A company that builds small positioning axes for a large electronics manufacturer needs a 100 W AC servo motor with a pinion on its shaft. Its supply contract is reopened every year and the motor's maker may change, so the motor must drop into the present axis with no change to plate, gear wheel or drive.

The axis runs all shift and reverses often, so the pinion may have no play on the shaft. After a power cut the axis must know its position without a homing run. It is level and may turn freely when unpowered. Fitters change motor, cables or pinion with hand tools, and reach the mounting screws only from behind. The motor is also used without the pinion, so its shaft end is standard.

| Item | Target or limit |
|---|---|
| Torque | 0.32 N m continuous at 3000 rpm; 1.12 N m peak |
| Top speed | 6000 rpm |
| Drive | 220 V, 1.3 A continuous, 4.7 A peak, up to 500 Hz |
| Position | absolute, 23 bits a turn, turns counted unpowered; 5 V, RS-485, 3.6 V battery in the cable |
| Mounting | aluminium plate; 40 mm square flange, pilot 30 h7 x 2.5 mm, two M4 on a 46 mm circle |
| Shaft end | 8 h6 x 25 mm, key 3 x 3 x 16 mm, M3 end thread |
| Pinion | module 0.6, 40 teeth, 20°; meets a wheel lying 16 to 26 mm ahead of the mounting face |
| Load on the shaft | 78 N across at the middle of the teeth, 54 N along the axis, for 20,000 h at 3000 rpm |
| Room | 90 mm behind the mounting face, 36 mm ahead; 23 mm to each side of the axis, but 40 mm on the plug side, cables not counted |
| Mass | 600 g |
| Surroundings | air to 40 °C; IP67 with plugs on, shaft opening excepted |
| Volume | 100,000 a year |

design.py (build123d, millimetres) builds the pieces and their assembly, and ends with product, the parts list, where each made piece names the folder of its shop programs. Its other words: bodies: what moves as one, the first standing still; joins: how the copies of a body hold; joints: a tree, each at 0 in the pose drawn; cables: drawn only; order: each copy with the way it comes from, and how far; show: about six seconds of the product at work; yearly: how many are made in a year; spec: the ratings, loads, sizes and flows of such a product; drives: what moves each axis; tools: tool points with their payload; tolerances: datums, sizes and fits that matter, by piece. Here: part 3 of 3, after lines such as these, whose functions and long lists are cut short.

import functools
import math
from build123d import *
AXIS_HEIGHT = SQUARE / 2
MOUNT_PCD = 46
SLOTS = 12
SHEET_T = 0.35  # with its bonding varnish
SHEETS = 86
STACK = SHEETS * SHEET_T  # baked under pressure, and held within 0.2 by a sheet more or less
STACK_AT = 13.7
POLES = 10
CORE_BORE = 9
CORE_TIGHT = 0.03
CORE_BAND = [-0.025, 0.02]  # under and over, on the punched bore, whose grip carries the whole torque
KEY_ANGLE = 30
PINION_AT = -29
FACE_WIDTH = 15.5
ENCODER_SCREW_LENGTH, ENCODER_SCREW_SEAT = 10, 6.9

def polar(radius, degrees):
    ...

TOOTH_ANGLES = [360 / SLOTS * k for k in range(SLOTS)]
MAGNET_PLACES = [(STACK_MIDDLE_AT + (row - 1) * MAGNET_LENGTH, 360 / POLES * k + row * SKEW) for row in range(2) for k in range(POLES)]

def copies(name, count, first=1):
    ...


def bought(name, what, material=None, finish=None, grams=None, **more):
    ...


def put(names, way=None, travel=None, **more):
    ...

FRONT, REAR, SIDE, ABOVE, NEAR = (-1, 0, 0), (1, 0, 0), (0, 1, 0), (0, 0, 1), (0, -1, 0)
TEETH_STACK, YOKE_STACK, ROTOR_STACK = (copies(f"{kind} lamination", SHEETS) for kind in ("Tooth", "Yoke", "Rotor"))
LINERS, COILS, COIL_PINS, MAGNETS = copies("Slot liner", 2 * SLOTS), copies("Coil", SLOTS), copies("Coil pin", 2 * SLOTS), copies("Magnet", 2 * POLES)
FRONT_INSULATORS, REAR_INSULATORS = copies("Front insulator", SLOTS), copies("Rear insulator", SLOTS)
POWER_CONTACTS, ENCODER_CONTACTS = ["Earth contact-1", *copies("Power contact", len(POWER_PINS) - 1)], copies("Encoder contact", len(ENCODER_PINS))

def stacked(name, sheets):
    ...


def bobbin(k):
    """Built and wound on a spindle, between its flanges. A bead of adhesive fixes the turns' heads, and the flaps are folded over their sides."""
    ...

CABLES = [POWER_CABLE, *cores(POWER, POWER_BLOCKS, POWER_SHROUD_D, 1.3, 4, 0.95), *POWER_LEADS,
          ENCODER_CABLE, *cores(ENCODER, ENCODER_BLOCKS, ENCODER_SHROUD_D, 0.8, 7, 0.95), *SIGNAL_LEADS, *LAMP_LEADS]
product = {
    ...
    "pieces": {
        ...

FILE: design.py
        **bought("Encoder plug screw", f"ISO7045 M2x{ENCODER_SCREW_LENGTH}", finish="blackened steel"),
    },
    "bodies": {
        "stator": ["Housing-1"],
        "rotor": ["Shaft-1", *ROTOR_STACK, *MAGNETS, "Magnet band-1", *copies("Balance ring", 2), "Front bearing inner-1", "Rear bearing inner-1",
                  "Encoder hub-1", "Code disc-1", "Count magnet-1", "Hub screw-1", "Key-1", "Taper bush-1", "Pinion-1", *copies("Pinion screw", 4)],
    },
    # Every screw but the earth's has a patch of thread-locker, which is not among the joins
    "joins": [
        *([a, b, "glue"] for stack in (TEETH_STACK, YOKE_STACK, ROTOR_STACK) for a, b in zip(stack, stack[1:])),  # bonding varnish
        *([tooth, yoke, "press"] for tooth, yoke in zip(TEETH_STACK, YOKE_STACK)),  # the yoke goes on at 160 C
        *([sheet, "Housing-1", "glue"] for sheet in YOKE_STACK),  # retaining compound for 175 C
        *([sheet, "Shaft-1", "press"] for sheet in (*ROTOR_STACK, *copies("Balance ring", 2), "Front bearing inner-1", "Rear bearing inner-1")),
        ["Key-1", "Shaft-1", "press"],  # snug in its keyway, and shut in by bush and pinion
        *([liner, names[k // 2], "glue"] for names in (FRONT_INSULATORS, REAR_INSULATORS) for k, liner in enumerate(LINERS)),
        *([name, TEETH_STACK[-1], "glue"] for name in REAR_INSULATORS),
        *([coil, name, "tie"] for names in (FRONT_INSULATORS, REAR_INSULATORS, LINERS[::2], LINERS[1::2]) for coil, name in zip(COILS, names)),
        *([name, REAR_INSULATORS[k // 2], "press"] for k, name in enumerate(COIL_PINS)),
        *([name, other, "solder"] for k, name in enumerate(COIL_PINS) for other in (COILS[k // 2], "Connection board-1")),
        *(["Potting-1", name, "glue"] for name in ("Housing-1", "Connection board-1", "Power socket-1", "Earth nut-1", "Earth tag-1", *COILS)),
        *([name, "Housing-1", "glue"] for name in ("Nameplate-1", "Test sticker-1")),
        *([name, ROTOR_STACK[end], "glue"] for name, end in zip(copies("Balance ring", 2), (0, -1))),
        *([name, ROTOR_STACK[SHEETS // 2 * (k // POLES) + sheet], "glue"] for k, name in enumerate(MAGNETS) for sheet in (1, 11, 31)),
        *(["Magnet band-1", name, "tie"] for name in MAGNETS),
        # The four screws, at 0.4 N m each, wedge the bush for about 7 N m. Two of them, turned into the jacking threads, free it.
        ["Taper bush-1", "Shaft-1", "press"],
        *([name, "Encoder cover-1", "glue"] for name in ("Seal label-1", "Rear label-1")),
        ["Code disc-1", "Encoder hub-1", "glue"],
        ["Count magnet-1", "Encoder hub-1", "glue"],
        ["Lamp-1", "Encoder base-1", "glue"],
        ["Index mask-1", "Encoder base-1", "glue"],
        ["Board connector-1", "Encoder board-1", "solder"],
        ["Encoder socket-1", "Encoder cover-1", "glue"],
        *([f"{plug} receptacle-1", f"{plug} hood-1", "glue"] for plug in ("Power", "Encoder")),
        *([name, "Power socket-1", "press"] for name in (*POWER_CONTACTS, *copies("Insert", 2))),
        *([name, "Encoder socket-1", "press"] for name in ENCODER_CONTACTS),
        *([name, "Encoder cover-1", "press"] for name in copies("Insert", 2, 3)),
    ],
    "tolerances": {"Rotor lamination": {"features": [{"at": [0, 0, SHEET_T / 2], "size": CORE_BAND}]},
                   "Shaft": {"features": [{"at": [0, 0, STACK_AT + STACK / 2], "d": CORE_BORE + CORE_TIGHT, "size": "js5"}]}},
    "joints": [{"name": "shaft", "type": "hinge", "on": "stator", "moves": "rotor", "at": [0, 0, AXIS_HEIGHT], "axis": [1, 0, 0]}],
    "drives": [{"joint": "shaft", "by": ["Coil-1", "Magnet-1"], "rated": 0.32, "peak": 1.12, "speed": 36000, "brake": False}],  # 6000 rpm at most, 3000 rated
    "tools": [{"on": "Pinion-1", "at": [PINION_AT + FACE_WIDTH / 2, 0, AXIS_HEIGHT], "payload_kg": 8}],
    "cables": CABLES,
    "order": [
        stacked("tooth stack", TEETH_STACK),
        stacked("yoke stack", YOKE_STACK),
        stacked("rotor stack", ROTOR_STACK),
        *(bobbin(k) for k in range(SLOTS)),
        {"group": "wound core", "steps": [
            put("@tooth stack"), *(put(f"@bobbin {k + 1}", (0, *polar(1, angle)), 8) for k, angle in enumerate(TOOTH_ANGLES)),
            put("@yoke stack", FRONT, 40), put("Connection board-1", REAR, 6)]},
        {"group": "power contacts", "steps": [
            put("Power socket-1"), put(copies("Insert", 2), SIDE, 8), put(POWER_CONTACTS, SIDE, 10), put("Window seal-1", NEAR, 5)]},
        {"group": "potted stator", "steps": [
            put("Housing-1"), put("@wound core", REAR, 52),
            put("@power contacts", SIDE, 8), put(copies("Socket screw", 2), SIDE, 12),  # its four leads are then soldered in through the open rear end
            put("Earth nut-1", REAR, 6), put("Earth tag-1", REAR, 6),  # both on the lid of the potting mould, which bears on the housing's end
            put("Potting-1", in_place="poured")]},  # under vacuum, round a mandrel
        {"group": "rear end", "steps": [put("Rear bracket-1"), put("Rear seal-1", FRONT, 6), put("Cover seal-1", REAR, 6)]},
        {"group": "magnet rotor", "steps": [
            put("Shaft-1"), put("Balance ring-1", REAR, 60), put("@rotor stack", REAR, 60),
            *(put(name, (0, *polar(1, angle)), 8) for name, (_, angle) in zip(MAGNETS, MAGNET_PLACES)),
            put("Balance ring-2", REAR, 30), put("Magnet band-1", in_place="wound"), put(["Front bearing inner-1", "Front bearing outer-1"], FRONT, 36),
            put("Bearing retainer-1", REAR, 16), put(["Rear bearing inner-1", "Rear bearing outer-1"], REAR, 14),  # each pressed by its inner ring
            put("@rear end", REAR, 20), put(copies("Retainer screw", 2), REAR, 14)]},  # tightened in turn to 0.1 N m
        {"group": "light source", "steps": [put("Encoder base-1"), put("Lamp-1", REAR, 8), put("Index mask-1", REAR, 6)]},
        {"group": "sensor board", "steps": [put("Encoder board-1"), put("Board connector-1", REAR, 5)]},
        {"group": "encoder contacts", "steps": [put("Encoder socket-1"), put(ENCODER_CONTACTS, SIDE, 10)]},
        {"group": "cover", "steps": [put("Encoder cover-1"), put(copies("Insert", 2, 3), SIDE, 6), put("@encoder contacts", SIDE, 8), put("Encoder seal-1", SIDE, 6)]},
        *({"group": f"{plug.lower()} plug", "steps": [
            put(f"{plug} hood-1"), put(f"{plug} receptacle-1", NEAR, 14), put(f"Cable seal-{k}", FRONT, 6), put(f"Cable ferrule-{k}", FRONT, 8),
            put(f"Gland cap-{k}", FRONT, 10)]} for k, plug in enumerate(("Power", "Encoder"), 1)),
        {"group": "front end", "steps": [put("Front bracket-1"), put("Front seal-1", REAR, 6), put("Wave washer-1", REAR, 12)]},  # grease keeps the washer in its seat
        put("@magnet rotor"),  # magnetised, and stood in a nest with a ring under the rear bracket and an anvil locked against the shaft's bare rear end
        put("@potted stator", FRONT, 85),  # lowered on a guide against the magnets' pull, with the shaft held at both ends
        put("@front end", FRONT, 36),  # the nest's clamp holds it down until the tie screws are in
        put("Key-1", (0, *polar(1, KEY_ANGLE)), 6),
        put("Taper bush-1", FRONT, 22),  # the push runs through the shaft into the anvil, and spares the bearings
        put("Pinion-1", FRONT, 22),
        put(copies("Pinion screw", 4), FRONT, 24),
        put(copies("Tie washer", 2), REAR, 10),  # the nest is turned over, and its anvil taken off
        put(copies("Tie screw", 2), REAR, 70),
        put("Earth washer-1", REAR, 8),
        put("Earth screw-1", REAR, 14),
        put("@light source", REAR, 8),
        put(copies("Base screw", 2), REAR, 10),
        put("Encoder hub-1", REAR, 10),
        put("Hub screw-1", REAR, 10),
        put("Code disc-1", REAR, 5),  # its tracks are centred under a camera while the shaft turns, and the glue is then cured by light
        put("Count magnet-1", REAR, 5),
        put("@sensor board", REAR, 6),  # onto its pegs and over the lamp's two leads, which are soldered from above
        put(copies("Board screw", 3), REAR, 18),  # the board then stores each track's gain, offset and phase, and the rotor's angle under direct current
        put("@cover", REAR, 20),
        put(copies("Cover screw", 4), REAR, 25),
        put("Power seal-1", SIDE, 6),
        put("@power plug", SIDE, 10),
        put(copies("Power plug screw", 2), SIDE, 16),
        put("@encoder plug", SIDE, 14),
        put(copies("Encoder plug screw", 2), SIDE, 16),
        put(["Nameplate-1", "Seal label-1"], ABOVE, 5),
        put("Test sticker-1", NEAR, 5),
        put("Rear label-1", REAR, 5),
        put("Marker sleeve-1", in_place="threaded"),
        put("Cable tag-1", in_place="wound"),
    ],
    "show": [{"move": {"shaft": 90}, "seconds": 0.8}, {"move": {"shaft": 180}, "seconds": 0.8}, {"move": {"shaft": 1080}, "seconds": 2.4, "steady": True},
             {"move": {"shaft": 0}, "seconds": 2}],
    "spec": {
        "grams": 520,  # the motor's 450, and an estimated 70 for pinion, bush and plugs
        "volts": 220, "watts": 100, "ip": 67,  # 100 W at the shaft; IP67 holds with the plugs on and leaves out the shaft's opening
        "mates": [["Front bracket-1", f"PCD {MOUNT_PCD}"]],
        "loads": [{"on": "Pinion-1", "newtons": 78, "way": [0, 0, -1]}, {"on": "Pinion-1", "newtons": 54, "way": [1, 0, 0]}, {"joint": "shaft", "newton_metres": 1.12}],
    },
}
